We need a small six-wheeled rover with a folding arm for a training hall with a simulated planetary surface: dry sand and loose stones, indoors. A trainee drives it by radio from another room and sees only video, so the picture must cover both the way ahead and the ground where the arm picks. We expect to build about five a year.

It collects 27 mm cubes and 32 mm balls. The arm has to lift 100 g and pick from the ground at least 150 mm ahead of the front wheels. It should bring home three balls that stay put on the way, with room for a few cubes beside them. The rover should do 0.3 m/s on level sand, climb 15 degrees, clear 40 mm stones between its wheels and turn round in a lane 0.8 m wide. One charge must last a half-hour session of hard work. Our chargers and spares are for 12.8 V, so stay with that. With the arm folded it has to fit a storage bay 550 long, 500 wide and 550 high, and one strong person carries it, so 14 kg at most. Anyone standing next to it must be able to cut the power to wheels and arm by hand, even if the electronics have hung.

We're a small sheet-metal and machining workshop. Our tumbler takes no sheet longer than 300 mm, so anything larger gets deburred by hand, and circuit boards are soldered by hand too. Sand gets into everything in that hall, so think about where it can enter and how we open the rover for repairs.

# The design

## What the sand and the samples ask for

I size the drive at the full 14 kg, or 137 N, with 0.15 rolling resistance in sand and 0.6 sideways friction. Wheels are 150 mm across.

- Climbing 15°: 137 × (0.259 + 0.15 × 0.966) = 55.3 N, or 0.69 N m at each of six wheels.
- Bad stone: half the weight, 69 N, on one wheel.
- Picking 150 mm ahead of the tyres: 239 mm out from the shoulder and 236 mm down.
- Holding 100 g at full stretch decides the shoulder.

## Turning, suspension and where the arm stands

| Choice | Alternative | Why it loses |
|---|---|---|
| Skid steering | Four steered corner wheels | Turning on the spot takes about 38° of steer. The tyres then need 63 mm beside the wall, so the rover grows to about 480 wide. That fits, but adds four driven pivots in the sand and puts the corner motors outside the box |
| Fixed axles, foam-filled tyres | Rocking wheel arms | The motors would move with the wheels, outside the closed box |
| Arm at the front, inside its tray | Arm on the rear housing | It would need about 660 mm of reach instead of 436. The shoulder's moment grows by at least half, past the quarter of stall that I allow |
| Two shoulder servos | One | One would hold 43% of its stall torque; I allow a quarter for long holding |

Skidding costs torque. Four end wheels scrub at 162 mm from the middle: 4 × 22.9 N × 0.6 × 0.162 = 8.9 N m. Over a 381 mm track that is 0.58 N m per wheel, and 0.84 with rolling. The gearmotors are rated at 1 N m and stall at 3.

## A closed box with six drives through its walls

The chassis is 420 × 290 mm, with its belly 50 mm above ground. Side walls are 3 mm sheet; floor and end walls are 1.5 mm and folded. The floor's flanges lap all four walls, and foam pads close the corners.

A wheel on the gearmotor's own shaft would hang its load on a gearbox with no sand seal. So each wheel has an 8 mm stainless axle in two 608 bearings, 13 mm apart, behind a felt ring. The tyre's middle is 29 mm beyond the outer bearing. On the bad stone, a skid turn adds 69 × 0.6 = 41 N sideways at the ground, 75 mm below the axle. The moment at the outer bearing is then 69 × 29 + 41 × 75 = 5,100 N mm: 102 MPa in the axle, and 5,100 / 13 + 69 = 460 N on the bearing. The collar's corner is drawn sharp, which raises that stress, so it needs a radius and a fatigue sum. The 3.8 mm relief behind the wheel thread couldn't take such a moment (3,700 / 5.4 = 685 MPa), so the wheel nut must keep rim, hexagon and axle collar clamped together. The PA6 rim creeps, so the clamping force that remains must be worked out.

A 3 mm cross pin drives the wheel hexagon. At stall each end shears at 3 N m / 8 mm / 7.1 mm² = 53 MPa. The bearing block's pilot passes through the wall into the motor mount, so axle and motor align with each other and the wall's hole needs no accuracy.

## An arm that folds in front of itself

The links are 217 mm, 97 mm and about 120 mm to the fingertips. The elbow sits 22 mm ahead of the shoulder. Folded, the hand's back then stands 18 mm ahead of the shoulder axis and clears the upper arm's front edge by 6 mm. Without that offset the hand would run into the plates.

| Axis | Needs | Has |
|---|---|---|
| Base | 0.4 N m across a 15° slope + 0.2 felt drag (estimate) | 1 rated, 2 stall |
| Shoulder | 1.5 N m at full stretch | 7 stall from two servos: 21% |
| Elbow | 0.5 N m | 3.5 stall |
| Wrist | 0.2 N m | 1.3 stall |
| Gripper | 1 N per tip for 100 g at 0.5 friction | 1.4 N m / 70 mm / 2 = 10 N stall; held at about a quarter |

The shoulder's 1.5 N m is payload 0.42, hand 0.43, forearm 0.49 and upper arm 0.17, from estimated masses.

The base servo doesn't carry the arm. Two 6805 bearings with centres 7 mm apart do, at 1.5 N m / 7 mm = 214 N each, or 1 kN if the shoulder stalls against the ground. The servo hangs in rubber grommets, and the spindle centres its horn. Elbow and wrist each have a servo on one side and a bearing on a post opposite.

## Keeping balls in and sand out

Each of three balls has its own 20 mm hole in the tray. It rolls out only above 10 / 12.5 = 0.8 g sideways; a 15° slope gives 0.27. The ball sinks 3.5 mm into a 3 mm tray, so the deck below has a 0.8 mm dimple. A rail whose top is 14 mm above the tray fences in the cubes.

The arm's leads turn with the base, but the servo occupies the centre. They pass through a tube 48 mm off the axis, in a curved slot that allows 125° each way and also stops the base. A collar standing 4 mm above the tray and a felted disc turning on it close the slot.

## Pieces and how five a year are made

No moulds pay at this volume: sheet is lasered, bar is sawn, turned or milled, and only awkward shapes are printed.

| Family | Material | Process | What it asks of the shape |
|---|---|---|---|
| Walls, floor, deck, housing, tray, hand frame | 5052-H32 | laser, brake | bends of one thickness inside |
| Turntable, arm plates | 6061-T6, 3 mm | laser, drill, ream | flat |
| Bearing blocks, turret, spindle, posts, spacers | 6061-T6 | turning | mating bearing seats in one chucking |
| Motor mounts, cradle, servo seat | 6061-T6 | milling | open channels and windows |
| Housing bars, deck rails | 6061-T6 | saw, tap | plain sections |
| Axles, couplings, bearing sleeves | stainless 303 | turning | round |
| Fingers, cable guide, slot collar | PA12 | powder printing | none |
| Seals, pads, fingertips | felt, foam, rubber | cut sheet | flat |
| Three boards | FR4 | etched, hand-soldered | room for an iron |

Side walls, floor, deck, deck rails, tray and the flat blanks of the end walls exceed 300 mm and are deburred by hand.

Bought: truck wheels with 14 mm hexagons, gearmotors, servos, bearings, a 12.8 V 10 Ah lithium iron phosphate pack, a 6 V 20 A servo regulator, radio, two cameras and the warning label. One camera stands on the lid. The deck hides the picking ground from it, so the other looks through the front wall.

## Power, stop and leads

Six stalled servos draw 16.5 A, within the regulator's 20. The red button on the lid drops one relay for the wheels and one for the arm, without the controller. Elbow, wrist and gripper leads unplug on the upper arm, with slack at each joint.

## Building and opening it

Each side wall gets its bearings, motors and deck rail at the bench. Both are then screwed to the floor, and the rear wall, battery, regulator and drive board follow. Housing, tray and arm are built on the deck at the bench. The deck goes on, two plugs are pushed in through the open front, and the front wall, lid and wheels follow. For repairs, eight screws free the front wall, the two plugs are pulled, and eight more screws let the deck lift off with the housing shut.

## Check against the brief

- **Size folded:** met; 483 × 444 × 483 mm in a bay of 550 × 500 × 550.
- **Mass, 14 kg:** met by estimate, about 12 kg; weigh the first one. Handles to carry it by aren't in the model yet.
- **0.3 m/s:** to be tested; 50 rpm gives 0.39, about 0.36 under sand drag, but wheel slip of more than a sixth would miss it.
- **15° slope:** torque met, 0.69 of 1 N m; grip in loose sand to be tested.
- **40 mm stones:** met on firm ground with 50 mm; in loose sand, where the tyres sink, to be tested.
- **0.8 m lane:** met on paper; it sweeps about 0.63 m.
- **Half an hour:** met on paper; wheels 10.8 A, arm 5 A and electronics 2 A empty 10 Ah in 34 minutes. An aged pack may miss it, so one that no longer gives 17.8 A × 0.5 h = 8.9 Ah must be replaced.
- **12.8 V:** met; the pack is a 12.8 V one.
- **100 g, 150 mm ahead:** met; it picks about 210 mm ahead.
- **Three balls:** room met with three seats; they hold to 0.8 g sideways, and driving over stones is to be tested.
- **A few cubes:** room met; placing them near the turntable is to be tested. A cube right beside the step must be taken off by hand, with the arm folded and the red button pressed, because the driver may not see the hand.
- **Video of both areas:** two cameras are fitted, but the view isn't shown: ground 150 mm ahead lies 45° below the lower lens's axis, so that lens must span at least 90° upright. Both views and the radio's range from another room are to be tested.
- **Sand:** floor corners, axles and cable slot are sealed, and foam plugs the cable tube; the sheet joints have no gaskets, so fine dust is to be tested. The lower camera's hole in the front wall leaves a 0.5 mm gap round the lens, which needs a foam ring.
- **Opening for repairs:** met; 16 screws and two plugs.
- **Hand stop:** met by the circuit; tried with the wheels raised before first use.
- **Five a year:** met; no piece needs a mould.

Weak spots, which stay open:

- Fixed axles lift wheels on rough ground. The buyer must say how rough the hall is; too rough calls for rocking wheel arms.
- If a wheel nut works loose, a skid turn can break the axle at its thread relief. It needs a thicker threaded end, with nut and rim to suit.
- The servos have no brakes, so a stop lets the arm sink and perhaps drop its sample. It is folded before switching off. Whether a dropped sample will do is still to be asked; if not, the gripper needs a brake, because it loses its power too.
- At full forward swing the upper arm is only 3 mm from the tray's edge. At stall it presses there with 7 N m / 75 mm = 93 N, enough to hurt a finger, and its plates also pass close by the fence ends and dip into the turntable's slots. So a yellow label, 130 × 50 mm, on the slope of the housing's nose tells people to press the red button before they reach in. That leaves the hazard: the shoulder needs an earlier stop, and the fence ends and slots need guards.
- The cable tube's mouth is 34 mm above the tray. Left open round its wires, it would let sand fall into the box, so a split foam plug, 5 mm thick, goes on over the leads and closes it. Fine dust can still creep in between the wires, so the plug needs a sealant round them.

design.py (build123d, millimetres) builds the pieces and their assembly, and ends with product, the parts list, where each made piece names the folder of its shop programs. Its other words: bodies: what moves as one, the first standing still; joins: how the copies of a body hold; joints: a tree, each at 0 in the pose drawn; after: joints that move first; couples: gears, screws, belts and cables; rolls: how it runs on the floor; order: each copy with the way it comes from, and how far; show: about six seconds of the product at work; along: threaded on before the wire is fixed; yearly: how many are made in a year; spec: the ratings, loads, sizes and flows of such a product; drives: what moves each axis; tools: tool points with their payload; harnesses: wires and cables with their ends, holds and runs, cut to length. Part 1 of 3:

FILE: design.py
"""Six-wheeled skid-steer sampling rover with a folding four-axis arm. +x is forward, +y left, z up."""
import math
from collections import defaultdict, namedtuple

from build123d import *


# ---------------------------------------------------------------- sizes
THIN, DECK_T, PLATE = 1.5, 2, 3  # sheet gauges; bends have an inside radius of one thickness
PITCH = {3: 0.5, 4: 0.7, 5: 0.8}
CLEAR = {3: 3.4, 4: 4.5, 5: 5.5}
SINK, SUNK = {3: 6.8, 4: 9}, {3: 0.04, 4: 0.02}  # countersinks for ISO 10642, and how far its head lies below the face
CLINCH_HOLE, STANDOFF_HOLE, STUD_HOLE, SMALL_STUD_HOLE = 5.4, 4.2, 4, 3
STANDOFF, BOARD_T = 10, 1.6
LEAD_IN, PLAY = 0.4, 0.04  # chamfer on seats and spigots; what a slip fit takes off its shaft
SEAT_GRIP, JOURNAL_GRIP = 0.01, 0.004  # interference of a bearing in its N7 seat and on its k5 journal
PIN_GRIP = 0.02

# Chassis
HALF_L, HALF_W, BELLY, DECK_Z = 210, 145, 50, 187
INNER_W, WALL_TOP, FLOOR_Z = HALF_W - PLATE, DECK_Z - DECK_T, BELLY + THIN
TOP_ROW, LOW_ROW, WALL_PITCH = 175, 62, 76
RAIL_SCREWS = [k * WALL_PITCH for k in (-1.5, -0.5, 0.5, 1.5)]
CORNER_X, CORNER_SCREWS, END_FLANGE = 2.5 * WALL_PITCH, (TOP_ROW, 150, LOW_ROW), 26.5
RAIL, RAIL_WALL, RAIL_HALF = 20, 4, 181
DECK_SCREWS, DECK_SCREW_Y = (-170, -50, 0, 50, 170), INNER_W - 13
FLOOR_TAB_X, FLOOR_TAB_W, FLOOR_FLANGE = 81, 100, 20
FLOOR_LIP, FLOOR_LIP_HALF, FLOOR_END_HALF = 7.5, 180, INNER_W - 4  # the side flanges run on unbroken under the motor mounts
CORNER_PAD, CORNER_PAD_T, CORNER_SQUEEZE = (34, 12), 6, 0.8
FLOOR_SCREWS, END_SCREWS = (-112, -50, 50, 112), (-60, 60)
ROCKER_AT, FUSE_AT, JACK_AT = (-86, 90), (-28, 98), (38, 88)  # y, z on the rear wall
ROCKER_D, FUSE_D, JACK_D = 20, 16, 8
REAR_SCREWS = [(s * 130, CORNER_SCREWS[1]) for s in (-1, 1)]
CAMERA_AT, CAMERA_SIZE, LENS_D = (199, 0), (16, 19, 19), 12  # the ground camera hangs under the deck and looks through the front wall
CAMERA_HOLES, LENS_DROP = [(0, -16), (0, 16)], THIN + CAMERA_SIZE[2] / 2

# Wheel drive; lengths run outward from the side wall's outer face
AXLE_PITCH, TYRE_D = 162, 150
AXLE_Z, AXLES = TYRE_D / 2, {"rear": -AXLE_PITCH, "middle": 0, "front": AXLE_PITCH}
RIM_D, RIM_LIP_D, RIM_IN, RIM_OUT, RIM_WALL = 96, 102, 14, 77, 2
HUB_D, HUB_IN, HUB_OUT, NUT_SEAT, SPOKE_PAIRS = 25, 30, 49, 41, 6
LUGS, LUG_H, TYRE_SHOULDER = 32, 3.5, 19
HEX_AF, HEX_IN, HEX_OUT, PIN_AT, PIN_D, PIN_L = 14, 27, 37, 32.5, 3, 12  # 14 mm hexagon and M5 nut of 3.8 inch truck rims
B608, B6805, B684 = (8, 22, 7), (25, 37, 7), (4, 9, 4)  # bore, outside, width
BEARINGS_AT, FELT_D, FELT_T = (0, 13), 18, 3
SEAT_END = BEARINGS_AT[1] + B608[2]
BLOCK_D, BLOCK_FLANGE, BLOCK_NOSE_D, BLOCK_END, PILOT_D, PILOT_L = 50, 5, 30, 25.5, 28, 5
BLOCK_BOLTS = [(x, y) for x in (-16.5, 16.5) for y in (-11, 11)]
CIRCLIP_D, CIRCLIP_W = 23, 1.1  # groove for DIN 472 22 x 1
AXLE_IN, AXLE_OUT, COLLAR_D, AXLE_FLAT, AXLE_FLAT_END, CENTRE_D = -15, 49, 11, 3.5, -5, 2.5
COUPLING_D, COUPLING_IN, COUPLING_OUT, COUPLING_STEP, SET_SCREWS = 16, -27, -4, -16, (-9.5, -22.5)
MOTOR_FACE, MOTOR_OFFSET, MOTOR_L, MOTOR_BOSS, SHAFT_D, SHAFT_FLAT = -38, 7, 57.5, 12, 6, 2.5  # 37 mm gearmotor
MOTOR_BOLTS = [(15.5 * math.cos(math.radians(a)), MOTOR_OFFSET + 15.5 * math.sin(math.radians(a))) for a in (60, 120, 240, 300)]
MOUNT_W, MOUNT_GAP, MOUNT_LOW, MOUNT_HIGH, MOUNT_WEB = 42, 24, -17, 26, 3

# Electrics
BATTERY, BATTERY_X, PAD_T = (80, 151, 70), -81, 8
BATTERY_TOP = FLOOR_Z + PAD_T - 2.5 + BATTERY[2]  # the strap squeezes the pad by 2.5, and by 1 on the lowest pack
STRAP_W, STRAP_Y, STRAP_FOOT, STRAP_STUD = 16, 24, 59, 52.5
BATTERY_PLAY, END_STOP_W, END_STOP_H = 1, 68, 16
DRIVE_BOARD, DRIVE_BOARD_X = (104, 150), 82
SERVO_BOARD, SERVO_BOARD_X = (76, 92), -22
CONTROLLER, CONTROLLER_X = (72, 104), -180
REGULATOR, REGULATOR_AT = (64, 36, 18), (82, 108)
RADIO, RADIO_AT = (70, 44, 18), (-172, 92)
GROMMETS, GROMMET_HOLE = [(-124, -26), (-124, 26)], 24
BRACKET_AT, BRACKET_W, BRACKET_FOOT, BRACKET_LEG = (152, 93), 50, 21, 44  # holds the deck's two sockets behind the front wall
BRACKET_HOLES, SOCKET_DROP, SOCKET_PITCH, SOCKET_PLAY = [(-13, -17), (-13, 17)], 25, 26, 0.3
POWER_SOCKET, POWER_FLANGE, POWER_HOLES = (18.5, 11.5, 11), (34, 16, 2.5), [(-12.5, 0), (12.5, 0)]  # XT60E-F
LOOM_SOCKET, LOOM_MOUTH = (28, 10, 17), 7  # Micro-Fit 3.0 panel housing, 2 x 8

# Housing
BOX_REAR, BOX_FRONT, BOX_HALF, BOX_TOP = -237, -96, 147, 311
BOX_IN, LID_Z, BAR = BOX_HALF - THIN, BOX_TOP - THIN, 10
REAR_BAR_X, FRONT_BAR_X = BOX_REAR + THIN + BAR / 2, BOX_FRONT - THIN - BAR / 2
REAR_POST_SIDE, REAR_POST_END, REAR_POST_Y = (204, 268), (212, 260), 130.5  # screw heights; the rear panel's screws across
FRONT_POST_SIDE, FRONT_POST_END = (202, 266, 304), (212, 290)
TOP_BAR_HALF, TOP_BAR_SCREWS, LID_SCREWS = 123, (-118, -71, -51, 51, 71, 118), (-61, 61)
FOOT_BAR_HALF, FOOT_BAR_SCREWS, FOOT_BAR_Z, FOOT_BAR_FEET = 60, (-53, 53), 202, (-40, 40)
REST_X, REST_Z, REST_L, REST_SCREWS = -202.5, 299.5, 38, (-12.5, 12.5)
STOP_AT, STOP_D, STUB_X, STUB_Y, STUB_D = (-159, 0), 16, -110, 129, 6
STUB_FOOT, STUB_Z = (14, 27), BOX_TOP + THIN
NOSE_HALF, NOSE_KNEE, NOSE_FRONT, NOSE_BROW = 93, -74, 3, 245
LABEL, LABEL_T = (130, 50), 0.3  # on the nose's slope, between the cover's screws
NOSE_SLOPE = math.atan2(BOX_TOP - NOSE_BROW, NOSE_FRONT - NOSE_KNEE)
CLEAT_L, CLEAT_CROSS, CLEAT_IN = 20, 14.5, THIN + BAR / 2
CLEAT_Y = NOSE_HALF - THIN - CLEAT_CROSS
SLOPE_OUT = (math.sin(NOSE_SLOPE), math.cos(NOSE_SLOPE))
CLEATS = [  # x, z and the way the cross screw's head faces
    (-86, BOX_TOP - CLEAT_IN, (0, 1)),
    *[(NOSE_KNEE + s * SLOPE_OUT[1] - CLEAT_IN * SLOPE_OUT[0], BOX_TOP - s * SLOPE_OUT[0] - CLEAT_IN * SLOPE_OUT[1], SLOPE_OUT) for s in (32, 79)],
    (NOSE_FRONT - CLEAT_IN, 231, (1, 0)),
    *[(x, DECK_Z + BAR / 2, (0, -1)) for x in (NOSE_FRONT - CLEAT_IN, -38)]]
COVER_CLEATS, DECK_CLEATS = CLEATS[:4], CLEATS[4:]

# Tray and step
BASE_X, TRAY_R, TRAY_FRONT, TRAY_GAP, NOTCH_HALF = 148, 157, 244, 78, 46
FENCE_END = (212.5, 54.5)  # the fence follows the notch in toward the turntable
TRAY_Z, FENCE_W, FENCE_POST, FENCE_ANGLES = DECK_Z + PLATE, 9, 14, (56, 80, 104, 124, 146)
STEP_HALF, STEP_FRONT, STEP_TOP, STEP_BAY_R = 72, 108, 216, 60
STEP_SCREWS = [(x, s * y) for x, y in ((38, 58), (82, 55), (101, 63)) for s in (-1, 1)]
CUBE, CUBES = 27, [(96, -101, -35), (127, -73, -10), (156, -107, 0), (193, -67, 10), (217, -96, 10)]
BALL_D, BALL_SEAT = 32, 20  # a seat keeps its ball up to 0.8 g
BALL_SEATS = [(116, 127), (120, 94), (191, 117)]  # at each, the open jaws pass the balls in the other two by 11 or more
LOOSE_BALL = (85, 115)
DIMPLE_D, DIMPLE_DEPTH = 10, 0.8  # in the deck under each seat

# Standard servo: 40 x 20 case, holes 48 x 10, 25-tooth spline with a round horn
SERVO_H, LOW_SERVO_H, SERVO_BACK, SERVO_NOSE, SERVO_W = 42, 32, 30, 10, 20  # heights are from the case's bottom to the horn's face
TAB_DROP, TAB_T, SERVO_GAP, SERVO_PLAY, LEAD_Z = 15.5, 2.5, 0.5, 0.3, 6
RELIEF_L, RELIEF_W, WINDOW_PLAY, LEAD_NOTCH = 3, 4.6, 1, (8, 5)  # the lead's strain relief, and the room that a plate gives it
TAB_HOLE, SOFT_HOLE, SOFT_D, SOFT_T = 3.6, 4.5, 7, 1  # the base servo hangs in rubber grommets
SERVO_HOLES = [(x, y) for x in (-14, 34) for y in (-5, 5)]
CASE_SCREWS = [(x, y) for x in (3 - SERVO_NOSE, SERVO_BACK - 3) for y in (-7, 7)]
HORN_D, HORN_T = 20, 3
HORN_HOLES = [(7 * math.cos(math.radians(a)), 7 * math.sin(math.radians(a))) for a in (45, 135, 225, 315)]

# Turntable; the lengths of housing and spindle run up from the tray
BASE_SWING = 125  # each way; the rearmost sample lies at 119
TABLE_Z, TABLE_R, TAIL_R, TAIL_HALF = 218, 62, 76, 42
TURRET_D, TURRET_H, TURRET_PILOT, TURRET_PILOT_L, TURRET_BEARINGS = 60, 20, 38, 7, (3, 10)
TURRET_SEAT_END = TURRET_BEARINGS[1] + B6805[2]
TURRET_GROOVE = (39, TURRET_SEAT_END, TURRET_SEAT_END + 1.6)  # for DIN 472 37 x 1.5
TURRET_BOLTS = [(x, y) for x in (-17.5, 17.5) for y in (-17.5, 17.5)]
SPINDLE_D, SPINDLE_PILOT, SPINDLE_BORE, BASE_HORN, HORN_RECESS = 44, 24, 20, -2, 1.5
SPINDLE_FOOT, SPINDLE_FLOOR = BASE_HORN - HORN_RECESS, BASE_HORN + 3
SPINDLE_TOP = TABLE_Z - TRAY_Z
SEAT_T, SEAT_REAR, SEAT_FRONT, SEAT_HALF, SEAT_R, SEAT_RECESS = 9, -24, 41, 24, 6, 2.5
CRADLE_BOLTS = [(x, y) for x in (-12, 12) for y in (-12, 12)]
CRADLE_Z, CRADLE_REAR, CRADLE_FRONT, CRADLE_H, CRADLE_BASE, CRADLE_GAP = TABLE_Z + PLATE, -38, 18, 25, 4.8, 34
GUIDE_R, GUIDE_D, GUIDE_BORE, GUIDE_L, GUIDE_SCREW, GUIDE_TOP = 48, 14, 11, 39, 13, 31.5
FOAM_PLUG, FOAM_PLUG_T, LEADS_AT, LEADS_D = (-8, 5.6, -8, 8), 5, (1.4, 0), 7  # stands on the guide's mouth and presses on the gooseneck by 0.3
SLOT_W, COLLAR_BORE, COLLAR_WALL, COLLAR_H = GUIDE_D + 1.5, GUIDE_D + 2, 1.5, 4  # the collar stands so high above the tray
SHIELD_R, SHIELD_BORE, SHIELD_POST_R, SHIELD_FELT_T, FELT_SQUEEZE = 59, TURRET_D + 1.6, 42, 4, 0.5
SHIELD_GAP = COLLAR_H + SHIELD_FELT_T - FELT_SQUEEZE

# Arm
SHOULDER_Z, ELBOW, FOREARM, FOREARM_LEAN = 236, (22, 216), 97, 6.5
ARM_IN, ARM_W = SERVO_GAP + SERVO_H, 24  # the upper arm's plates lie on the horns
FORE_OUT = ARM_IN - TAB_DROP  # the forearm's plates lie under the servos' tabs
FORE_IN, FORE_W, EAR_AT, EAR_R = FORE_OUT - PLATE, 29, 20, 11
ARM_SPACERS, FORE_SPACERS, SPACER_D = [(0, 90), (0, 166)], [(-5, 23), (5, 23), (-9, -FOREARM / 2), (0, -FOREARM - 22)], 6
ARM_TIES, HAND_TIE = {"low": (-2.5, 68), "high": (-2.5, 186)}, (30.5, -36)
ARM_PLUGS = {name: (6 * k - 9, 130) for k, name in enumerate(("gripper", "wrist", "elbow"))}
BUFFER_AT, BUFFER_D, BUFFER_L = (8, 196.5), 12, 10
CAP_D, CAP_H, CAP_BORE, CAP_DEPTH = 22, 9, 20, 4
POST_D, IDLER_FLANGE = 10, 1
POST_PILOT, POST_PILOT_L, POST_BORE_L, PIVOT_L, PIVOT_THREAD = 6, 2.5, 4, 8, 7  # an idler runs on a shoulder screw in its post
IDLER_L = ARM_IN - FORE_OUT - IDLER_FLANGE
HAND_T, HAND_BACK, HAND_TOP, HAND_END, CHEEK_SCREW = 2, 15, -30, -63, -22
PIVOT_Y, PIVOT_Z, FINGER_T, JOURNAL_D = 22, -47, 7, 6
GRIPPER_HOLES = [(x - PIVOT_Y, y + PIVOT_Z) for x, y in SERVO_HOLES]
MODULE, TEETH, BACKLASH = 2, 22, 0.3
KNEE, TIP_LEAN, TIP_T, TANG = (-27, -47), 42, 10, (5.5, 14)
GRIP_OPEN, GRIP_BALL, GRIP_CUBE, GRIP_SHUT = -2, 7, 9, 19.5  # the tips stand 52 apart, hold a ball, lie flat on a cube, and touch

X, Y, Z = Vector(1, 0, 0), Vector(0, 1, 0), Vector(0, 0, 1)
STANDING = (Align.CENTER, Align.CENTER, Align.MIN)

# ---------------------------------------------------------------- drilled holes, in each piece's own frame
Drilled = namedtuple("Drilled", "kind d at along depth")  # kind: "tap" (through), "blind" (tapped) or "ream"
THREAD_L = 8


def across(at, along, depth=BAR, d=3):
    return Drilled("tap", d, Vector(at), along, depth)


def blind(at, along, depth=THREAD_L, d=3):
    return Drilled("blind", d, Vector(at), along, depth)


def drill_depth(hole):
    """Full-diameter depth of a blind hole's tap drill."""
    return hole.depth + 3 * PITCH[hole.d]


POST_L, STEP_SPACER_L = LID_Z - DECK_Z, STEP_TOP - THIN - TRAY_Z
FORE_SERVO_HOLES = [(y, -x) for x, y in SERVO_HOLES] + [(y, x - FOREARM) for x, y in SERVO_HOLES]
SPACER_LENGTHS = {"Long spacer": 2 * ARM_IN, "Short spacer": 2 * FORE_IN, "Step spacer": STEP_SPACER_L, "Shield spacer": SPINDLE_TOP - SHIELD_GAP - THIN}
FINGER_POST_L = TAB_DROP + FINGER_T + 0.3
DRILLED = {
    "Deck rail": [across((x, 0, WALL_TOP - TOP_ROW), Y, RAIL_WALL, 4) for x in RAIL_SCREWS]
    + [across((x, INNER_W - DECK_SCREW_Y, 0), Z, RAIL_WALL) for x in DECK_SCREWS],
    "Motor mount": [blind((x, y, -PLATE), -Z, 10, 4) for x, y in BLOCK_BOLTS],
    "Coupling": [across((0, COUPLING_D / 2, z), -Y, (COUPLING_D - d) / 2 + 1, 4) for z, d in zip(SET_SCREWS, (B608[0], SHAFT_D))],
    "Axle": [Drilled("ream", PIN_D - PIN_GRIP, Vector(0, B608[0] / 2, PIN_AT), -Y, B608[0])],
    "Rear post": [blind((0, 0, z - DECK_Z), Y) for z in REAR_POST_SIDE]
    + [across((-BAR / 2, BOX_IN - REAR_POST_Y, z - DECK_Z), X) for z in REAR_POST_END]
    + [blind((0, BAR, 0), Z), blind((0, BAR, POST_L), -Z)],
    "Front post": [across((0, 0, z - DECK_Z), Y) for z in FRONT_POST_SIDE] + [across((-BAR / 2, BAR / 2, z - DECK_Z), X) for z in FRONT_POST_END],
    "Top bar": [across((-BAR / 2, y, -BAR / 2), X) for y in TOP_BAR_SCREWS] + [across((0, y, 0), -Z) for y in LID_SCREWS],
    "Foot bar": [across((-BAR / 2, y, FOOT_BAR_Z - DECK_Z), X) for y in FOOT_BAR_SCREWS] + [blind((0, y, 0), Z) for y in FOOT_BAR_FEET],
    "Lid rest": [across((x, 0, 0), Y) for x in REST_SCREWS],
    "Nose cleat": [blind((0, 0, 0), Z), across((BAR / 2, 0, CLEAT_CROSS), -X)],
    "Turret": [blind((x, y, 0), Z, 10, 4) for x, y in TURRET_BOLTS],
    "Spindle": [across((x, y, SPINDLE_TOP), -Z, SPINDLE_TOP - TURRET_H - 1) for x, y in CRADLE_BOLTS],
    "Servo seat": [across((x, y, 0), Z, SEAT_T - SEAT_RECESS * (x < 0)) for x, y in SERVO_HOLES],
    "Turntable": [across((-GUIDE_R, y, PLATE), -Z, PLATE) for y in (-GUIDE_SCREW, GUIDE_SCREW)],
    "Cradle": [across((-x, s * FORE_OUT, SHOULDER_Z - CRADLE_Z + z), -s * Y, FORE_OUT - CRADLE_GAP / 2) for s in (-1, 1) for x, z in SERVO_HOLES],
    "Upper arm left": [Drilled("ream", B684[1] - SEAT_GRIP, Vector(*ELBOW, PLATE), -Z, PLATE)],
    "Forearm right": [across((x, y, PLATE), -Z, PLATE) for x, y in FORE_SERVO_HOLES],
    "Hand frame": [Drilled("ream", B684[1] - SEAT_GRIP, Vector(ARM_IN + HAND_T, 0, HAND_BACK), -X, HAND_T),
                   across((-ARM_IN - HAND_T, CHEEK_SCREW, HAND_BACK), X, HAND_T)],
    "Forearm left": [Drilled("ream", POST_PILOT, Vector(0, y, PLATE), -Z, PLATE) for y in (0, -FOREARM)],
    "Idler post": [across((0, 0, -POST_PILOT_L), Z, POST_PILOT_L + IDLER_L - POST_BORE_L - 0.5)],
    "Finger post": [blind((0, 0, 0), Z, 7), blind((0, 0, FINGER_POST_L), -Z, 7)],
    **{name: [blind((0, 0, 0), Z), blind((0, 0, length), -Z)] for name, length in SPACER_LENGTHS.items()},
}


# ---------------------------------------------------------------- features
def disc(d, z0, z1, at=(0, 0), mode=Mode.ADD):
    with Locations((*at, z0)):
        Cylinder(d / 2, z1 - z0, align=STANDING, mode=mode)


def bore(d, z0, z1, *points):
    for at in points or [(0, 0)]:
        disc(d, z0, z1, at, Mode.SUBTRACT)


def block(x0, x1, y0, y1, z0, z1, radius=0, mode=Mode.ADD):
    with BuildSketch(Plane.XY.offset(z0)) as plan:
        panel(x0, x1, y0, y1, radius)
    extrude(plan.sketch, z1 - z0, mode=mode)


def hexagon(flats, z0, z1, mode=Mode.ADD):
    with BuildSketch(Plane.XY.offset(z0)) as plan:
        RegularPolygon(flats / 2, 6, major_radius=False)
    extrude(plan.sketch, z1 - z0, mode=mode)


def panel(x0, x1, y0, y1, radius=0, mode=Mode.ADD):
    with Locations(((x0 + x1) / 2, (y0 + y1) / 2)):
        if radius:
            RectangleRounded(abs(x1 - x0), abs(y1 - y0), radius, mode=mode)
        else:
            Rectangle(abs(x1 - x0), abs(y1 - y0), mode=mode)


def holes(d, points):
    with Locations(*points):
        Circle(d / 2, mode=Mode.SUBTRACT)


def outline(points, mode=Mode.ADD):
    turn = sum(a[0] * b[1] - a[1] * b[0] for a, b in zip(points, [*points[1:], points[0]]))
    Polygon(*(points if turn > 0 else points[::-1]), align=None, mode=mode)


def corners(sketch, *points):
    return [min(sketch.vertices(), key=lambda v: math.dist((v.X, v.Y), p)) for p in points]


def turned(profile, mode=Mode.ADD, on=Plane.XY):
    """Revolves a closed list of (diameter, z) about the plane's normal."""
    with BuildSketch(Plane(on.origin, on.x_dir, -on.y_dir)) as half:
        outline([(d / 2, z) for d, z in profile])
    revolve(half.sketch, Axis(on.origin, on.z_dir), mode=mode)


def countersink(at, z, d=3):
    turned([(0, 0), (SINK[d], 0), (0, -SINK[d] / 2)], Mode.SUBTRACT, Plane((*at, z), X, Z))


def drill(piece):
    """The piece's tapped and reamed holes; a blind one ends in its tap drill's point."""
    for hole in DRILLED[piece]:
        core, end = hole.d - PITCH.get(hole.d, 0), [(0, hole.depth)]
        if hole.kind == "blind":
            end = [(core, hole.depth), (core, drill_depth(hole)), (0, drill_depth(hole) + 0.3 * core)]
        turned([(0, 0), (hole.d, 0), (hole.d, hole.depth), *end], Mode.SUBTRACT, Plane(hole.at, z_dir=hole.along))


def bent(on, path, t, half_width):
    """A bent strip: the metal lies to the left of the path, which is drawn on the plane in the strip's middle."""
    points = [Vector(p) for p in path]
    lefts = [Z.cross((b - a).normalized()) for a, b in zip(points, points[1:])]
    other = [p + (m + n) * (t / (1 + m.dot(n))) for p, m, n in zip(points, [lefts[0], *lefts], [*lefts, lefts[-1]])]
    with BuildSketch(on) as section:
        outline([(p.X, p.Y) for p in points + other[::-1]])
        for p, q, m, n in zip(points[1:], other[1:], lefts, lefts[1:]):
            outer, inner = (p, q) if m.cross(n).Z > 0 else (q, p)
            fillet(corners(section, (outer.X, outer.Y)), 2 * t)
            fillet(corners(section, (inner.X, inner.Y)), t)
    extrude(section.sketch, half_width, both=True)


def pierce(on, d, points, reach=2 * HALF_L):
    """Holes square to a plane, through all that lies within reach of it."""
    with BuildSketch(on) as spots:
        with Locations(*points):
            Circle(d / 2)
    extrude(spots.sketch, reach, both=True, mode=Mode.SUBTRACT)


def servo_window(at, angle, side_play=SERVO_PLAY, notched=True):
    """A servo that goes in bottom first takes its lead through the notch."""
    place = Location(at, angle)
    with Locations(place * Pos((SERVO_BACK - SERVO_NOSE) / 2, 0)):
        RectangleRounded(SERVO_BACK + SERVO_NOSE + 2 * WINDOW_PLAY, SERVO_W + 2 * side_play, 2.2, mode=Mode.SUBTRACT)
    if notched:
        with Locations(place * Pos(SERVO_BACK, 0)):
            RectangleRounded(2 * LEAD_NOTCH[0], LEAD_NOTCH[1], 1.5, mode=Mode.SUBTRACT)


def polar(r, angle, about=(0, 0)):
    return about[0] + r * math.cos(math.radians(angle)), about[1] + r * math.sin(math.radians(angle))


def board_holes(size, x=0):
    """A screw near each corner, and one more along each side of a long board."""
    rows = (-1, 0, 1) if size[1] > 120 else (-1, 1)
    return [(x + i * (size[0] / 2 - 5), j * (size[1] / 2 - 5)) for i in (-1, 1) for j in rows]


def lug_holes(size, at=(0, 0)):
    return [(at[0] + s * (size[0] / 2 + 7), at[1]) for s in (-1, 1)]


STRAP_STUDS = [(BATTERY_X + x, y) for y in (-STRAP_Y, STRAP_Y) for x in (-STRAP_STUD, STRAP_STUD)]
FENCE_POSTS = [*[polar(TRAY_R - FENCE_W / 2, a, (BASE_X, 0)) for a in FENCE_ANGLES], (TRAY_FRONT - FENCE_W / 2, TRAY_GAP + 8), FENCE_END]
SHIELD_POSTS = [polar(SHIELD_POST_R, a) for a in (0, 120, 240)]
CAMERA_STUDS = [(CAMERA_AT[0] + x, CAMERA_AT[1] + y) for x, y in CAMERA_HOLES]
BRACKET_STUDS = [(BRACKET_AT[0] + x, BRACKET_AT[1] + y) for x, y in BRACKET_HOLES]
DECK_HOLES = [(x, s * DECK_SCREW_Y) for x in DECK_SCREWS for s in (-1, 1)]
TRAY_HOLES = [(x, y) for x, y in DECK_HOLES if x > BASE_X]
FLUSH_DECK_HOLES = [at for at in DECK_HOLES if at not in TRAY_HOLES]
WALL_HOLES = [*[(x, TOP_ROW) for x in RAIL_SCREWS], *[(x, LOW_ROW) for x in FLOOR_SCREWS], *[(s * CORNER_X, z) for s in (-1, 1) for z in CORNER_SCREWS]]
HOUSING_FEET = [*[(x, y) for x in (REAR_BAR_X, FRONT_BAR_X) for y in FOOT_BAR_FEET], *[(REAR_BAR_X, s * (BOX_IN - BAR)) for s in (-1, 1)]]
NOSE_FEET = [(x, s * CLEAT_Y) for x, _, _ in DECK_CLEATS for s in (-1, 1)]


# ---------------------------------------------------------------- chassis
def make_side_wall():
    with BuildPart() as wall:
        with BuildSketch():
            panel(-HALF_L, HALF_L, BELLY, WALL_TOP, 1)
            holes(CLEAR[4], WALL_HOLES)
            holes(PILOT_D + 0.4, [(x, AXLE_Z) for x in AXLES.values()])
            holes(CLEAR[4], [(x + u, AXLE_Z + v) for x in AXLES.values() for u, v in BLOCK_BOLTS])
        extrude(amount=PLATE)
        for at in WALL_HOLES:
            countersink(at, PLATE, 4)
    return wall.part


def flanged_wall(openings):
    with BuildPart() as wall:
        path = [(-INNER_W, END_FLANGE), (-INNER_W, 0), (INNER_W, 0), (INNER_W, END_FLANGE)]
        bent(Plane.XZ.offset(-(BELLY + WALL_TOP) / 2), path, THIN, (WALL_TOP - BELLY) / 2)
        pierce(Plane.YZ, CLINCH_HOLE, [(z, HALF_L - CORNER_X) for z in CORNER_SCREWS])
        pierce(Plane.XY, CLEAR[4], [(y, LOW_ROW) for y in END_SCREWS])
        for d, at in openings:
            pierce(Plane.XY, d, [at])
    return wall.part


def make_front_wall():  # like the rear wall
    return flanged_wall([(LENS_D + 1, (0, WALL_TOP - LENS_DROP))])


def make_rear_wall():
    fittings = [(d + 0.2, at) for d, at in ((ROCKER_D, ROCKER_AT), (FUSE_D, FUSE_AT), (JACK_D, JACK_AT))]
    return flanged_wall(fittings + [(CLINCH_HOLE, at) for at in REAR_SCREWS])


def make_floor():
    """A pan whose flanges lap all four walls; its only gaps are at the corners, under the corner pads."""
    end, bend = HALF_L - THIN, 2 * THIN
    with BuildPart() as floor:
        with BuildSketch():
            panel(bend - end, end - bend, THIN + 0.3 - INNER_W, INNER_W - THIN - 0.3)
            with GridLocations(0, 2 * INNER_W, 1, 2):
                RectangleRounded(2 * FLOOR_LIP_HALF + 4, 2 * bend + 4, 0.8, mode=Mode.SUBTRACT)  # bend reliefs
            holes(STUD_HOLE, STRAP_STUDS + lug_holes(REGULATOR, REGULATOR_AT))
            holes(STANDOFF_HOLE, board_holes(DRIVE_BOARD, DRIVE_BOARD_X))
        extrude(amount=THIN)
        for s in (-1, 1):
            bent(Plane((0, 0, 0), s * X, -s * Y), [(end - 8, 0), (end, 0), (end, FLOOR_FLANGE)], THIN, FLOOR_END_HALF)
            bent(Plane((0, 0, 0), s * Y, s * X), [(INNER_W - 8, 0), (INNER_W, 0), (INNER_W, FLOOR_LIP)], THIN, FLOOR_LIP_HALF)
            for x in (-FLOOR_TAB_X, FLOOR_TAB_X):
                block(x - FLOOR_TAB_W / 2, x + FLOOR_TAB_W / 2, s * (INNER_W - THIN), s * INNER_W, FLOOR_LIP, FLOOR_FLANGE)
        pierce(Plane.XZ, CLINCH_HOLE, [(x, LOW_ROW - BELLY) for x in FLOOR_SCREWS])
        pierce(Plane.YZ, CLINCH_HOLE, [(y, LOW_ROW - BELLY) for y in END_SCREWS])
    return floor.part


def make_corner_pad():
    """Closed-cell foam that presses on the flanges round a corner of the floor; two tongues reach between them to the walls."""
    squeeze, corner_x, corner_y = CORNER_SQUEEZE, HALF_L - 2 * THIN, INNER_W - THIN
    with BuildPart() as pad:
        with BuildSketch():
            panel(corner_x - CORNER_PAD[0], corner_x + squeeze, corner_y - CORNER_PAD[1], corner_y + squeeze, 1.5)
            panel(FLOOR_LIP_HALF - squeeze, HALF_L - END_FLANGE + squeeze, FLOOR_END_HALF, INNER_W + squeeze, 1)
            panel(CORNER_X, HALF_L - THIN + squeeze, FLOOR_END_HALF - squeeze, corner_y + squeeze, 1.5)
        extrude(amount=CORNER_PAD_T)
    return pad.part


def make_deck_rail():
    with BuildPart() as rail:
        with BuildSketch(Plane.YZ):
            panel(0, RAIL, 0, RAIL_WALL)
            panel(0, RAIL_WALL, 0, RAIL)
        extrude(amount=RAIL_HALF, both=True)
        drill("Deck rail")
    return rail.part


def guide_slot(width, mode=Mode.SUBTRACT):
    """The way of the cable guide as the base turns."""
    SlotArc(Edge.make_three_point_arc(*[polar(GUIDE_R, a, (BASE_X, 0)) for a in (180 - BASE_SWING, 180, 180 + BASE_SWING)]), width, mode=mode)


def turret_cutouts(slot_width):
    """What deck and tray share: the arm's foot and the curved slot, whose ends in the deck stop the cable guide."""
    holes(TURRET_PILOT + 0.4, [(BASE_X, 0)])
    holes(CLEAR[4], [(BASE_X + x, y) for x, y in TURRET_BOLTS])
    holes(CLEAR[3], STEP_SCREWS)
    guide_slot(slot_width)


def make_deck():
    with BuildPart() as deck:
        with BuildSketch():
            panel(BOX_REAR + THIN + 0.2, HALF_L, -HALF_W, HALF_W, 1)
            holes(CLEAR[3], DECK_HOLES + HOUSING_FEET + NOSE_FEET)
            holes(STANDOFF_HOLE, board_holes(CONTROLLER, CONTROLLER_X) + board_holes(SERVO_BOARD, SERVO_BOARD_X))
            holes(STUD_HOLE, lug_holes(RADIO, RADIO_AT))
            holes(GROMMET_HOLE, GROMMETS)
            holes(SMALL_STUD_HOLE, CAMERA_STUDS + BRACKET_STUDS)
            turret_cutouts(SLOT_W)
        extrude(amount=DECK_T)
        bore(DIMPLE_D, DECK_T - DIMPLE_DEPTH, DECK_T, *BALL_SEATS)
        for at in FLUSH_DECK_HOLES:
            countersink(at, DECK_T)
    return deck.part


def make_socket_bracket():
    """Hangs under the deck and turns both sockets to the front opening."""
    with BuildPart() as bracket:
        bent(Plane.XZ, [(-BRACKET_FOOT, 0), (0, 0), (0, BRACKET_LEG)], DECK_T, BRACKET_W / 2)
        with BuildSketch(Plane.YZ):
            for s, (long, wide, _) in ((-1, POWER_SOCKET), (1, LOOM_SOCKET)):
                with Locations((s * SOCKET_PITCH / 2, SOCKET_DROP)):
                    RectangleRounded(wide + SOCKET_PLAY, long + SOCKET_PLAY, 1)
        extrude(amount=-DECK_T, mode=Mode.SUBTRACT)
        pierce(Plane.YZ, CLEAR[3], [(-SOCKET_PITCH / 2, SOCKET_DROP + z) for z, _ in POWER_HOLES])
        bore(CLEAR[3], 0, DECK_T, *BRACKET_HOLES)
    return bracket.part


def make_battery_strap():
    """A hat over the pack, with a wing to each side whose bent end stops the pack from sliding."""
    half, reach, high = BATTERY[0] / 2 + BATTERY_PLAY, BATTERY[1] / 2 + BATTERY_PLAY + THIN, BATTERY_TOP - FLOOR_Z
    with BuildPart() as strap:
        path = [(-STRAP_FOOT, high), (-half - THIN, high), (-half - THIN, 0), (half + THIN, 0), (half + THIN, high), (STRAP_FOOT, high)]
        bent(Plane.XZ, path, THIN, STRAP_Y + STRAP_W / 2)
        with BuildSketch(Plane.YZ):
            panel(STRAP_W / 2 - STRAP_Y, STRAP_Y - STRAP_W / 2, 12, high - 10, 4)  # for the pack's leads
        extrude(amount=STRAP_FOOT, both=True, mode=Mode.SUBTRACT)
        bent(Plane.YZ, [(-reach, END_STOP_H), (-reach, 0), (reach, 0), (reach, END_STOP_H)], THIN, END_STOP_W / 2)
        pierce(Plane.XY, 5, [(x - BATTERY_X, y) for x, y in STRAP_STUDS])
    return strap.part


def make_battery_pad():
    with BuildPart() as pad:
        with BuildSketch():
            RectangleRounded(BATTERY[0] - 6, BATTERY[1] - 6, 5)
        extrude(amount=PAD_T)
    return pad.part


# ---------------------------------------------------------------- wheel drive
def shaft_end(d, z, way):
    """The two points of a lead-in chamfer on a shaft, in rising z; way is +1 at its upper end."""
    return [(d, z - way * LEAD_IN), (d - 2 * LEAD_IN, z)][::way]


def bore_end(d, z, way):
    return [(d, z - way * LEAD_IN), (d + 2 * LEAD_IN, z)][::way]


def groove(d, root, z0, z1):
    return [(d, z0), (root, z0), (root, z1), (d, z1)]


BLOCK_OUTSIDE = [*shaft_end(PILOT_D - PLAY, -PILOT_L, -1), (PILOT_D - PLAY, 0), *shaft_end(BLOCK_D, 0, -1), *shaft_end(BLOCK_D, BLOCK_FLANGE, 1),
                 (BLOCK_NOSE_D, BLOCK_FLANGE), *shaft_end(BLOCK_NOSE_D, BLOCK_END, 1)]
FELT_END = SEAT_END + 0.5 + FELT_T
BLOCK_INSIDE = [*bore_end(B608[1] - SEAT_GRIP, -PILOT_L, -1), (B608[1] - SEAT_GRIP, SEAT_END), (FELT_D, SEAT_END), (FELT_D, FELT_END),
                (COLLAR_D + 2, FELT_END), (COLLAR_D + 2, BLOCK_END)]


def make_bearing_block():
    with BuildPart() as housing:
        turned(BLOCK_OUTSIDE + BLOCK_INSIDE[::-1])
        bore(CIRCLIP_D, -CIRCLIP_W, 0)
        bore(CLEAR[4], 0, BLOCK_FLANGE, *BLOCK_BOLTS)
    return housing.part


WHEEL_RING = (B608[1] - 0.1, 19, BEARINGS_AT[1] - B608[2])  # outside, bore, length


def make_bearing_spacer():
    outside, inside, length = WHEEL_RING
    with BuildPart() as ring:
        disc(outside, 0, length)
        bore(inside, 0, length)
    return ring.part


SLEEVE_D, SLEEVE_RIB_D, SLEEVE_RIB = 11.5, WHEEL_RING[1] - 0.6, (1.5, 4.5)
SLEEVE_OUTSIDE = [(SLEEVE_D, 0), *groove(SLEEVE_D, SLEEVE_RIB_D, *SLEEVE_RIB), (SLEEVE_D, WHEEL_RING[2])]
SLEEVE_INSIDE = [*bore_end(B608[0] + 0.1, 0, -1), *bore_end(B608[0] + 0.1, WHEEL_RING[2], 1)]


def make_bearing_sleeve():
    """Carries the axle's pressing force from one inner ring to the other, past the balls; its rib centres it until the axle is in."""
    with BuildPart() as sleeve:
        turned(SLEEVE_OUTSIDE + SLEEVE_INSIDE[::-1])
    return sleeve.part


def make_felt_ring():
    with BuildPart() as ring:
        disc(FELT_D, 0, FELT_T)
        bore(COLLAR_D - 1, 0, FELT_T)  # the collar squeezes it by an eighth
    return ring.part


CLIP_GROOVE, THREAD_RELIEF = (7.6, -0.9, 0), (3.8, HEX_OUT - 0.5, HEX_OUT + 1.5)  # root, from, to; the first takes DIN 471 8 x 0.8
AXLE_OUTSIDE = [*shaft_end(B608[0] - PLAY, AXLE_IN, -1), (B608[0] - PLAY, CLIP_GROOVE[1]),
                (B608[0] + JOURNAL_GRIP, CLIP_GROOVE[2]), (B608[0] + JOURNAL_GRIP, SEAT_END),
                *shaft_end(COLLAR_D, SEAT_END, -1), *shaft_end(COLLAR_D, HEX_IN, 1), (B608[0] - PLAY, HEX_IN),
                *shaft_end(B608[0] - PLAY, THREAD_RELIEF[1], 1), (5, THREAD_RELIEF[1]), (5, AXLE_OUT - 0.6), (3.8, AXLE_OUT)]


def make_axle():
    with BuildPart() as axle:
        turned([(0, AXLE_IN + CENTRE_D * math.cos(math.radians(30))), (CENTRE_D, AXLE_IN), *AXLE_OUTSIDE, (0, AXLE_OUT)])
        for cut in (CLIP_GROOVE, THREAD_RELIEF):
            turned(groove(COLLAR_D, *cut), Mode.SUBTRACT)
        block(-5, 5, AXLE_FLAT, 5, AXLE_IN, AXLE_FLAT_END, mode=Mode.SUBTRACT)
        drill("Axle")
    return axle.part


COUPLING_OUTSIDE = [*shaft_end(COUPLING_D, COUPLING_IN, -1), *shaft_end(COUPLING_D, COUPLING_OUT, 1)]
COUPLING_INSIDE = [*bore_end(SHAFT_D, COUPLING_IN, -1), (SHAFT_D, COUPLING_STEP), (B608[0], COUPLING_STEP), *bore_end(B608[0], COUPLING_OUT, 1)]


def make_coupling():
    with BuildPart() as sleeve:
        turned(COUPLING_OUTSIDE + COUPLING_INSIDE[::-1])
        drill("Coupling")
    return sleeve.part


def make_hex_hub():
    """The wheel nut clamps it on the axle's collar; the cross pin is tight in the axle and has play in the hub."""
    with BuildPart() as hub:
        hexagon(HEX_AF, HEX_IN, HEX_OUT)
        inside = [*bore_end(B608[0], HEX_IN, -1), *bore_end(B608[0], HEX_OUT, 1)]
        turned([*inside, (HEX_AF + 1, HEX_OUT), (HEX_AF + 3, HEX_OUT - 1), (HEX_AF + 3, HEX_IN + 1), (HEX_AF + 1, HEX_IN)], Mode.INTERSECT)
        pierce(Plane.XZ, CLEAR[PIN_D], [(0, PIN_AT)])
    return hub.part


def make_motor_mount():
    with BuildPart() as mount:
        block(-MOUNT_W / 2, MOUNT_W / 2, MOUNT_LOW, MOUNT_HIGH, MOTOR_FACE, -PLATE, 2)
        block(-MOUNT_GAP / 2, MOUNT_GAP / 2, MOUNT_LOW, MOUNT_HIGH, MOTOR_FACE + MOUNT_WEB, 0, mode=Mode.SUBTRACT)
        bore(PILOT_D, -PILOT_L - 0.5, 0)
        bore(MOTOR_BOSS, MOTOR_FACE, 0)
        bore(CLEAR[3], MOTOR_FACE, 0, *MOTOR_BOLTS)
        drill("Motor mount")
    return mount.part


# ---------------------------------------------------------------- housing
SIDE_PANEL_HOLES = [*[(REAR_BAR_X, z) for z in REAR_POST_SIDE], *[(FRONT_BAR_X, z) for z in FRONT_POST_SIDE], *[(REST_X + x, REST_Z) for x in REST_SCREWS]]
TOP_BAR_HOLES, FOOT_BAR_HOLES = [(y, LID_Z - BAR / 2) for y in TOP_BAR_SCREWS], [(y, FOOT_BAR_Z) for y in FOOT_BAR_SCREWS]
REAR_POST_HOLES = [(s * REAR_POST_Y, z) for s in (-1, 1) for z in REAR_POST_END]
FRONT_POST_HOLES = [(s * (BOX_IN - BAR / 2), z) for s in (-1, 1) for z in FRONT_POST_END]
LID_HOLES = [*[(x, y) for x in (REAR_BAR_X, FRONT_BAR_X) for y in LID_SCREWS], *[(REAR_BAR_X, s * (BOX_IN - BAR)) for s in (-1, 1)]]


def make_side_panel():
    with BuildPart() as side:
        with BuildSketch():
            panel(BOX_REAR, BOX_FRONT, WALL_TOP, LID_Z, 1)
            holes(CLEAR[3], SIDE_PANEL_HOLES)
        extrude(amount=THIN)
    return side.part


def make_rear_panel():
    with BuildPart() as rear:
        with BuildSketch():
            panel(-BOX_IN, BOX_IN, WALL_TOP, LID_Z, 1)
            holes(CLEAR[3], TOP_BAR_HOLES + FOOT_BAR_HOLES + REAR_POST_HOLES)
        extrude(amount=THIN)
    return rear.part


def make_front_panel():
    with BuildPart() as front:
        with BuildSketch():
            panel(-BOX_IN, BOX_IN, DECK_Z, LID_Z, 1)
            panel(-75, 75, DECK_Z + 32, LID_Z - 24, 10, Mode.SUBTRACT)  # opens into the nose
            holes(CLEAR[3], TOP_BAR_HOLES + FOOT_BAR_HOLES + FRONT_POST_HOLES)
        extrude(amount=THIN)
    return front.part


def make_lid():
    with BuildPart() as lid:
        with BuildSketch():
            panel(BOX_REAR, BOX_FRONT, -BOX_HALF, BOX_HALF, 1)
            holes(CLEAR[3], LID_HOLES)
            holes(STOP_D + 0.3, [STOP_AT])
            holes(STUB_D + 0.5, [(STUB_X, -STUB_Y), (STUB_X, STUB_Y)])
        extrude(amount=THIN)
    return lid.part


def make_stub_foot():
    """A bright plate that spreads a stub's load on the thin lid."""
    wide, long = STUB_FOOT
    with BuildPart() as foot:
        block(-wide / 2, wide / 2, -wide / 2, long - wide / 2, 0, THIN, 2)
        bore(STUB_D + 0.5, 0, THIN)
    return foot.part


def make_nose_side():
    with BuildPart() as side:
        with BuildSketch() as face:
            outline([(BOX_FRONT + 0.2, DECK_Z), (NOSE_FRONT, DECK_Z), (NOSE_FRONT, NOSE_BROW), (NOSE_KNEE, BOX_TOP), (BOX_FRONT + 0.2, BOX_TOP)])
            fillet(corners(face, (NOSE_FRONT, NOSE_BROW), (NOSE_KNEE, BOX_TOP)), 2 * THIN)
            holes(CLEAR[3], [(x, z) for x, z, _ in CLEATS])
        extrude(amount=THIN)
    return side.part


NOSE_COVER = Plane((NOSE_KNEE, 0, BOX_TOP), (-SLOPE_OUT[1], 0, SLOPE_OUT[0]), (-SLOPE_OUT[0], 0, -SLOPE_OUT[1]))  # the slope, seen from inside
COVER_SCREWS = [(Vector(x + CLEAT_IN * u, s * CLEAT_Y, z + CLEAT_IN * w), Vector(u, 0, w)) for x, z, (u, w) in COVER_CLEATS for s in (-1, 1)]


def make_nose_cover():
    local = NOSE_COVER.to_local_coords
    path = [local(Vector(x, 0, z)) for x, z in [(NOSE_FRONT, DECK_Z + 0.3), (NOSE_FRONT, NOSE_BROW), (NOSE_KNEE, BOX_TOP), (BOX_FRONT + 0.2, BOX_TOP)]]
    with BuildPart() as cover:
        bent(Plane.XZ, [(p.X, p.Z) for p in path], THIN, NOSE_HALF - THIN - 0.2)
        for at, out in COVER_SCREWS:
            pierce(Plane(local(at), z_dir=local(at + out) - local(at)), CLEAR[3], [(0, 0)], 2 * THIN)
    return cover.part


def make_rear_post():
    with BuildPart() as post:
        block(-BAR / 2, BAR / 2, 0, 2 * BAR, 0, POST_L)
        drill("Rear post")
    return post.part


def make_front_post():
    with BuildPart() as post:
        block(-BAR / 2, BAR / 2, 0, BAR, 0, POST_L)
        drill("Front post")
    return post.part


def make_top_bar():
    with BuildPart() as bar:
        block(-BAR / 2, BAR / 2, -TOP_BAR_HALF, TOP_BAR_HALF, -BAR, 0)
        drill("Top bar")
    return bar.part


def make_foot_bar():
    with BuildPart() as bar:
        block(-BAR / 2, BAR / 2, -FOOT_BAR_HALF, FOOT_BAR_HALF, 0, 2 * BAR)
        drill("Foot bar")
    return bar.part


def make_lid_rest():
    with BuildPart() as rest:
        block(-REST_L / 2, REST_L / 2, 0, BAR, -BAR, BAR)
        drill("Lid rest")
    return rest.part


def make_nose_cleat():
    with BuildPart() as cleat:
        Box(BAR, BAR, CLEAT_L, align=STANDING)
        drill("Nose cleat")
    return cleat.part


# ---------------------------------------------------------------- tray
def make_tray():
    with BuildPart() as tray:
        with BuildSketch() as plan:
            with Locations((BASE_X, 0)):
                Circle(TRAY_R)
            panel(NOSE_FRONT + 1, TRAY_FRONT, -2 * TRAY_R, 2 * TRAY_R, mode=Mode.INTERSECT)
            notch = [(HALF_L, NOTCH_HALF), (TRAY_FRONT, TRAY_GAP)]  # the arm reaches down between the wings
            outline(notch + [(x, -y) for x, y in notch[::-1]], Mode.SUBTRACT)
            fillet(corners(plan, (HALF_L, -NOTCH_HALF), (HALF_L, NOTCH_HALF)), 3)
            fillet(plan.vertices().group_by(Axis.X)[-1], 3)
            holes(CLEAR[3], TRAY_HOLES)
            holes(STANDOFF_HOLE, [(x, s * y) for x, y in FENCE_POSTS for s in (-1, 1)])
            holes(BALL_SEAT, BALL_SEATS)
            turret_cutouts(COLLAR_BORE + 2 * COLLAR_WALL + 0.3)
        extrude(amount=PLATE)
    return tray.part


def make_fence_rail():
    with BuildPart() as rail:
        with BuildSketch() as plan:
            with Locations((BASE_X, 0)):
                Circle(TRAY_R)
                Circle(TRAY_R - FENCE_W, mode=Mode.SUBTRACT)
            panel(TRAY_FRONT - FENCE_W, TRAY_FRONT, TRAY_GAP, 122)
            panel(0, TRAY_FRONT, TRAY_GAP, 2 * TRAY_R, mode=Mode.INTERSECT)
            with Locations(Location(FENCE_END, math.degrees(math.atan2(TRAY_GAP - NOTCH_HALF, TRAY_FRONT - HALF_L)))):
                Circle(FENCE_W / 2)
                Rectangle(TRAY_GAP, FENCE_W, align=(Align.MIN, Align.CENTER))
            panel(0, TRAY_FRONT, 0, 2 * TRAY_R, mode=Mode.INTERSECT)
            fillet(plan.vertices().group_by(Axis.X)[-1], 3)
            fillet(plan.vertices().filter_by(lambda v: v.X < BASE_X or math.isclose(v.X, TRAY_FRONT - FENCE_W)), 1.5)
            holes(CLEAR[3], FENCE_POSTS)
        extrude(amount=PLATE)
    return rail.part


def make_step_cover():
    leg, rear = STEP_TOP - TRAY_Z - 0.5, NOSE_FRONT + 0.5
    with BuildPart() as cover:
        bent(Plane.YZ.offset((rear + STEP_FRONT) / 2), [(-STEP_HALF, leg), (-STEP_HALF, 0), (STEP_HALF, 0), (STEP_HALF, leg)], THIN, (STEP_FRONT - rear) / 2)
        bore(2 * STEP_BAY_R, 0, THIN, (BASE_X, 0))
        bore(CLEAR[3], 0, THIN, *STEP_SCREWS)
    return cover.part


def spacer_outside(name):
    return [*shaft_end(SPACER_D, 0, -1), *shaft_end(SPACER_D, SPACER_LENGTHS[name], 1)]


def spacer(name):
    with BuildPart() as rod:
        turned([(0, 0), *spacer_outside(name), (0, SPACER_LENGTHS[name])])
        drill(name)
    return rod.part


def make_step_spacer():
    return spacer("Step spacer")


def make_shield_spacer():
    return spacer("Shield spacer")


def make_long_spacer():
    return spacer("Long spacer")


def make_short_spacer():
    return spacer("Short spacer")


# ---------------------------------------------------------------- turntable
TURRET_OUTSIDE = [*shaft_end(TURRET_PILOT - PLAY, -TURRET_PILOT_L, -1), (TURRET_PILOT - PLAY, 0), *shaft_end(TURRET_D, 0, -1), *shaft_end(TURRET_D, TURRET_H, 1)]

TURRET_INSIDE = [(34, -TURRET_PILOT_L), (34, TURRET_BEARINGS[0]), (B6805[1] - SEAT_GRIP, TURRET_BEARINGS[0]), *bore_end(B6805[1] - SEAT_GRIP, TURRET_H, 1)]


def make_turret():
    with BuildPart() as turret:
        turned(TURRET_OUTSIDE + TURRET_INSIDE[::-1])
        bore(*TURRET_GROOVE)
        drill("Turret")
    return turret.part


SPINDLE_GROOVE = (23.9, TURRET_BEARINGS[0] - 1.3, TURRET_BEARINGS[0])  # for DIN 471 25 x 1.2
SPINDLE_END = SPINDLE_TOP + PLATE + 2
SPINDLE_OUTSIDE = [*shaft_end(B6805[0] + JOURNAL_GRIP, SPINDLE_FOOT, -1), (B6805[0] + JOURNAL_GRIP, TURRET_SEAT_END), (27, TURRET_SEAT_END), (27, TURRET_H + 1),
                   *shaft_end(SPINDLE_D, TURRET_H + 1, -1), *shaft_end(SPINDLE_D, SPINDLE_TOP, 1),
                   (SPINDLE_PILOT - PLAY, SPINDLE_TOP), *shaft_end(SPINDLE_PILOT - PLAY, SPINDLE_END, 1)]
SPINDLE_INSIDE = [(SPINDLE_BORE, SPINDLE_FLOOR), *bore_end(SPINDLE_BORE, SPINDLE_END, 1)]
HORN_SEAT = [*bore_end(HORN_D + PLAY, SPINDLE_FOOT, -1), (HORN_D + PLAY, BASE_HORN)]  # centres the bought horn


def make_spindle():
    with BuildPart() as spindle:
        turned([(0, BASE_HORN), *HORN_SEAT[::-1], *SPINDLE_OUTSIDE, *SPINDLE_INSIDE[::-1], (0, SPINDLE_FLOOR)])
        turned(groove(SPINDLE_D, *SPINDLE_GROOVE), Mode.SUBTRACT)
        bore(CLEAR[3], BASE_HORN, SPINDLE_FLOOR, *HORN_HOLES)
        drill("Spindle")
    return spindle.part


def make_servo_seat():
    with BuildPart() as seat:
        with BuildSketch():
            panel(SEAT_REAR, SEAT_FRONT, -SEAT_HALF, SEAT_HALF, SEAT_R)
            servo_window((0, 0), 0, WINDOW_PLAY, notched=False)
            holes(CLEAR[4], TURRET_BOLTS)
        extrude(amount=SEAT_T)
        bore(TURRET_PILOT, SEAT_T - SEAT_RECESS, SEAT_T)
        drill("Servo seat")
    return seat.part


def make_turntable():
    with BuildPart() as table:
        with BuildSketch():
            Circle(TAIL_R)
            panel(-2 * TAIL_R, 0, -TAIL_HALF, TAIL_HALF, mode=Mode.INTERSECT)
            Circle(TABLE_R)
            for s in (-1, 1):
                panel(0, 2 * TABLE_R, s * (ARM_IN - 1.5), s * (ARM_IN + PLATE + 1.5), 2, Mode.SUBTRACT)  # the upper arm dips in here
            holes(SPINDLE_PILOT + 0.4, [(0, 0)])
            holes(CLEAR[3], CRADLE_BOLTS + SHIELD_POSTS)
            holes(GUIDE_D + 0.6, [(-GUIDE_R, 0)])
        extrude(amount=PLATE)
        for at in SHIELD_POSTS:
            countersink(at, PLATE)
        drill("Turntable")
    return table.part


def make_cradle():
    with BuildPart() as cradle:
        block(CRADLE_REAR, CRADLE_FRONT, -FORE_OUT, FORE_OUT, 0, CRADLE_H, 0.5)
        block(-SERVO_BACK - SERVO_PLAY, SERVO_NOSE + SERVO_PLAY, -FORE_OUT, FORE_OUT, CRADLE_BASE, CRADLE_H, mode=Mode.SUBTRACT)
        block(CRADLE_REAR, CRADLE_FRONT, -CRADLE_GAP / 2, CRADLE_GAP / 2, CRADLE_BASE, CRADLE_H, mode=Mode.SUBTRACT)
        bore(SPINDLE_PILOT, 0, CRADLE_BASE)
        bore(CLEAR[3], 0, CRADLE_BASE, *CRADLE_BOLTS)
        for at in CRADLE_BOLTS:
            countersink(at, CRADLE_BASE)
        drill("Cradle")
    return cradle.part


def make_cable_guide():
    """A tube through turntable and deck, with a tongue below and a gooseneck above for the ties."""
    with BuildPart() as guide:
        block(-9, 9, -GUIDE_SCREW - 5, GUIDE_SCREW + 5, 0, 3, 4)
        disc(GUIDE_D, -GUIDE_L - 12, 0)
        block(-GUIDE_D, 4, -GUIDE_D, GUIDE_D, -GUIDE_L - 12, -GUIDE_L, mode=Mode.SUBTRACT)
        bent(Plane.XZ, [(32, GUIDE_TOP), (5.3, GUIDE_TOP), (5.3, 0)], 4.5, 5.5)
        bore(GUIDE_BORE, -GUIDE_L - 12, GUIDE_TOP)
        bore(CLEAR[3], 0, 3, (0, -GUIDE_SCREW), (0, GUIDE_SCREW))
    return guide.part


def make_foam_plug():
    """Closes the cable guide's mouth round the leads; the gooseneck covers its slit."""
    with BuildPart() as plug:
        with BuildSketch():
            panel(*FOAM_PLUG, 1)
            holes(LEADS_D, [LEADS_AT])
            panel(LEADS_AT[0], FOAM_PLUG[1] + 1, -0.1, 0.1, mode=Mode.SUBTRACT)
        extrude(amount=FOAM_PLUG_T)
    return plug.part


def make_slot_collar():
    """Stands on the deck, lines the tray's slot and rises above the tray as a dam all round it."""
    with BuildPart() as collar:
        with BuildSketch():
            guide_slot(COLLAR_BORE + 2 * COLLAR_WALL, Mode.ADD)
            guide_slot(COLLAR_BORE)
        extrude(amount=PLATE + COLLAR_H)
        chamfer(collar.edges().filter_by(GeomType.LINE, reverse=True), 0.3)
    return collar.part


def make_shield_felt():
    """Soft felt under the shield: it rides on the collar, closes round the cable guide, and drags by about 0.2 N m."""
    with BuildPart() as felt:
        disc(2 * SHIELD_R, 0, SHIELD_FELT_T)
        bore(SHIELD_BORE, 0, SHIELD_FELT_T)
        bore(GUIDE_D - 0.6, 0, SHIELD_FELT_T, (-GUIDE_R, 0))
    return felt.part


def make_sand_shield():  # hangs from the turntable on three spacers and presses its felt on the slot's collar
    with BuildPart() as shield:
        with BuildSketch():
            Circle(SHIELD_R)
            holes(SHIELD_BORE, [(0, 0)])
            holes(GUIDE_D + 1, [(-GUIDE_R, 0)])
            holes(SMALL_STUD_HOLE, SHIELD_POSTS)
        extrude(amount=THIN)
    return shield.part


# ---------------------------------------------------------------- arm
def horn_holes(at):
    return [at, *[(at[0] + x, at[1] + y) for x, y in HORN_HOLES]]


def upper_arm_outline():
    """A straight bar whose top curves forward to the elbow."""
    r = ARM_W / 2
    with BuildSketch() as face:
        outline([(-r, 0), (r, 0), (r, ELBOW[1] - 22), (ELBOW[0], ELBOW[1] - r + 2), (ELBOW[0], ELBOW[1] + r), (-r, ELBOW[1] + r)])
        fillet(corners(face, (-r, ELBOW[1] + r)), 33)
        with Locations((0, 0), ELBOW):
            Circle(r)
        holes(CLEAR[3], horn_holes((0, 0)) + ARM_SPACERS)
    return face.sketch


def make_upper_arm_right():
    with BuildPart() as plate:
        extrude(upper_arm_outline(), PLATE)
        bore(CLEAR[3], 0, PLATE, *horn_holes(ELBOW), BUFFER_AT)
    return plate.part


def make_upper_arm_left():
    with BuildPart() as plate:
        extrude(upper_arm_outline(), PLATE)
        drill("Upper arm left")
    return plate.part


def forearm_outline():
    half = FORE_W / 2
    flank = [(EAR_R, EAR_AT), (half, 10), (half, -FOREARM - 10), (EAR_R, -FOREARM - 17)]
    outline(flank + [(-x, y) for x, y in flank[::-1]])
    with Locations((0, flank[0][1]), (0, flank[-1][1])):
        Circle(EAR_R)
    holes(CLEAR[3], FORE_SPACERS)


def make_forearm_right():
    with BuildPart() as plate:
        with BuildSketch():
            forearm_outline()
            servo_window((0, 0), -90)
            servo_window((0, -FOREARM), 90)
        extrude(amount=PLATE)
        drill("Forearm right")
    return plate.part


def make_forearm_left():
    with BuildPart() as plate:
        with BuildSketch():
            forearm_outline()
            panel(-4, 10, 18 - FOREARM, -18, 4, Mode.SUBTRACT)  # for the servo leads
        extrude(amount=PLATE)
        drill("Forearm left")
    return plate.part
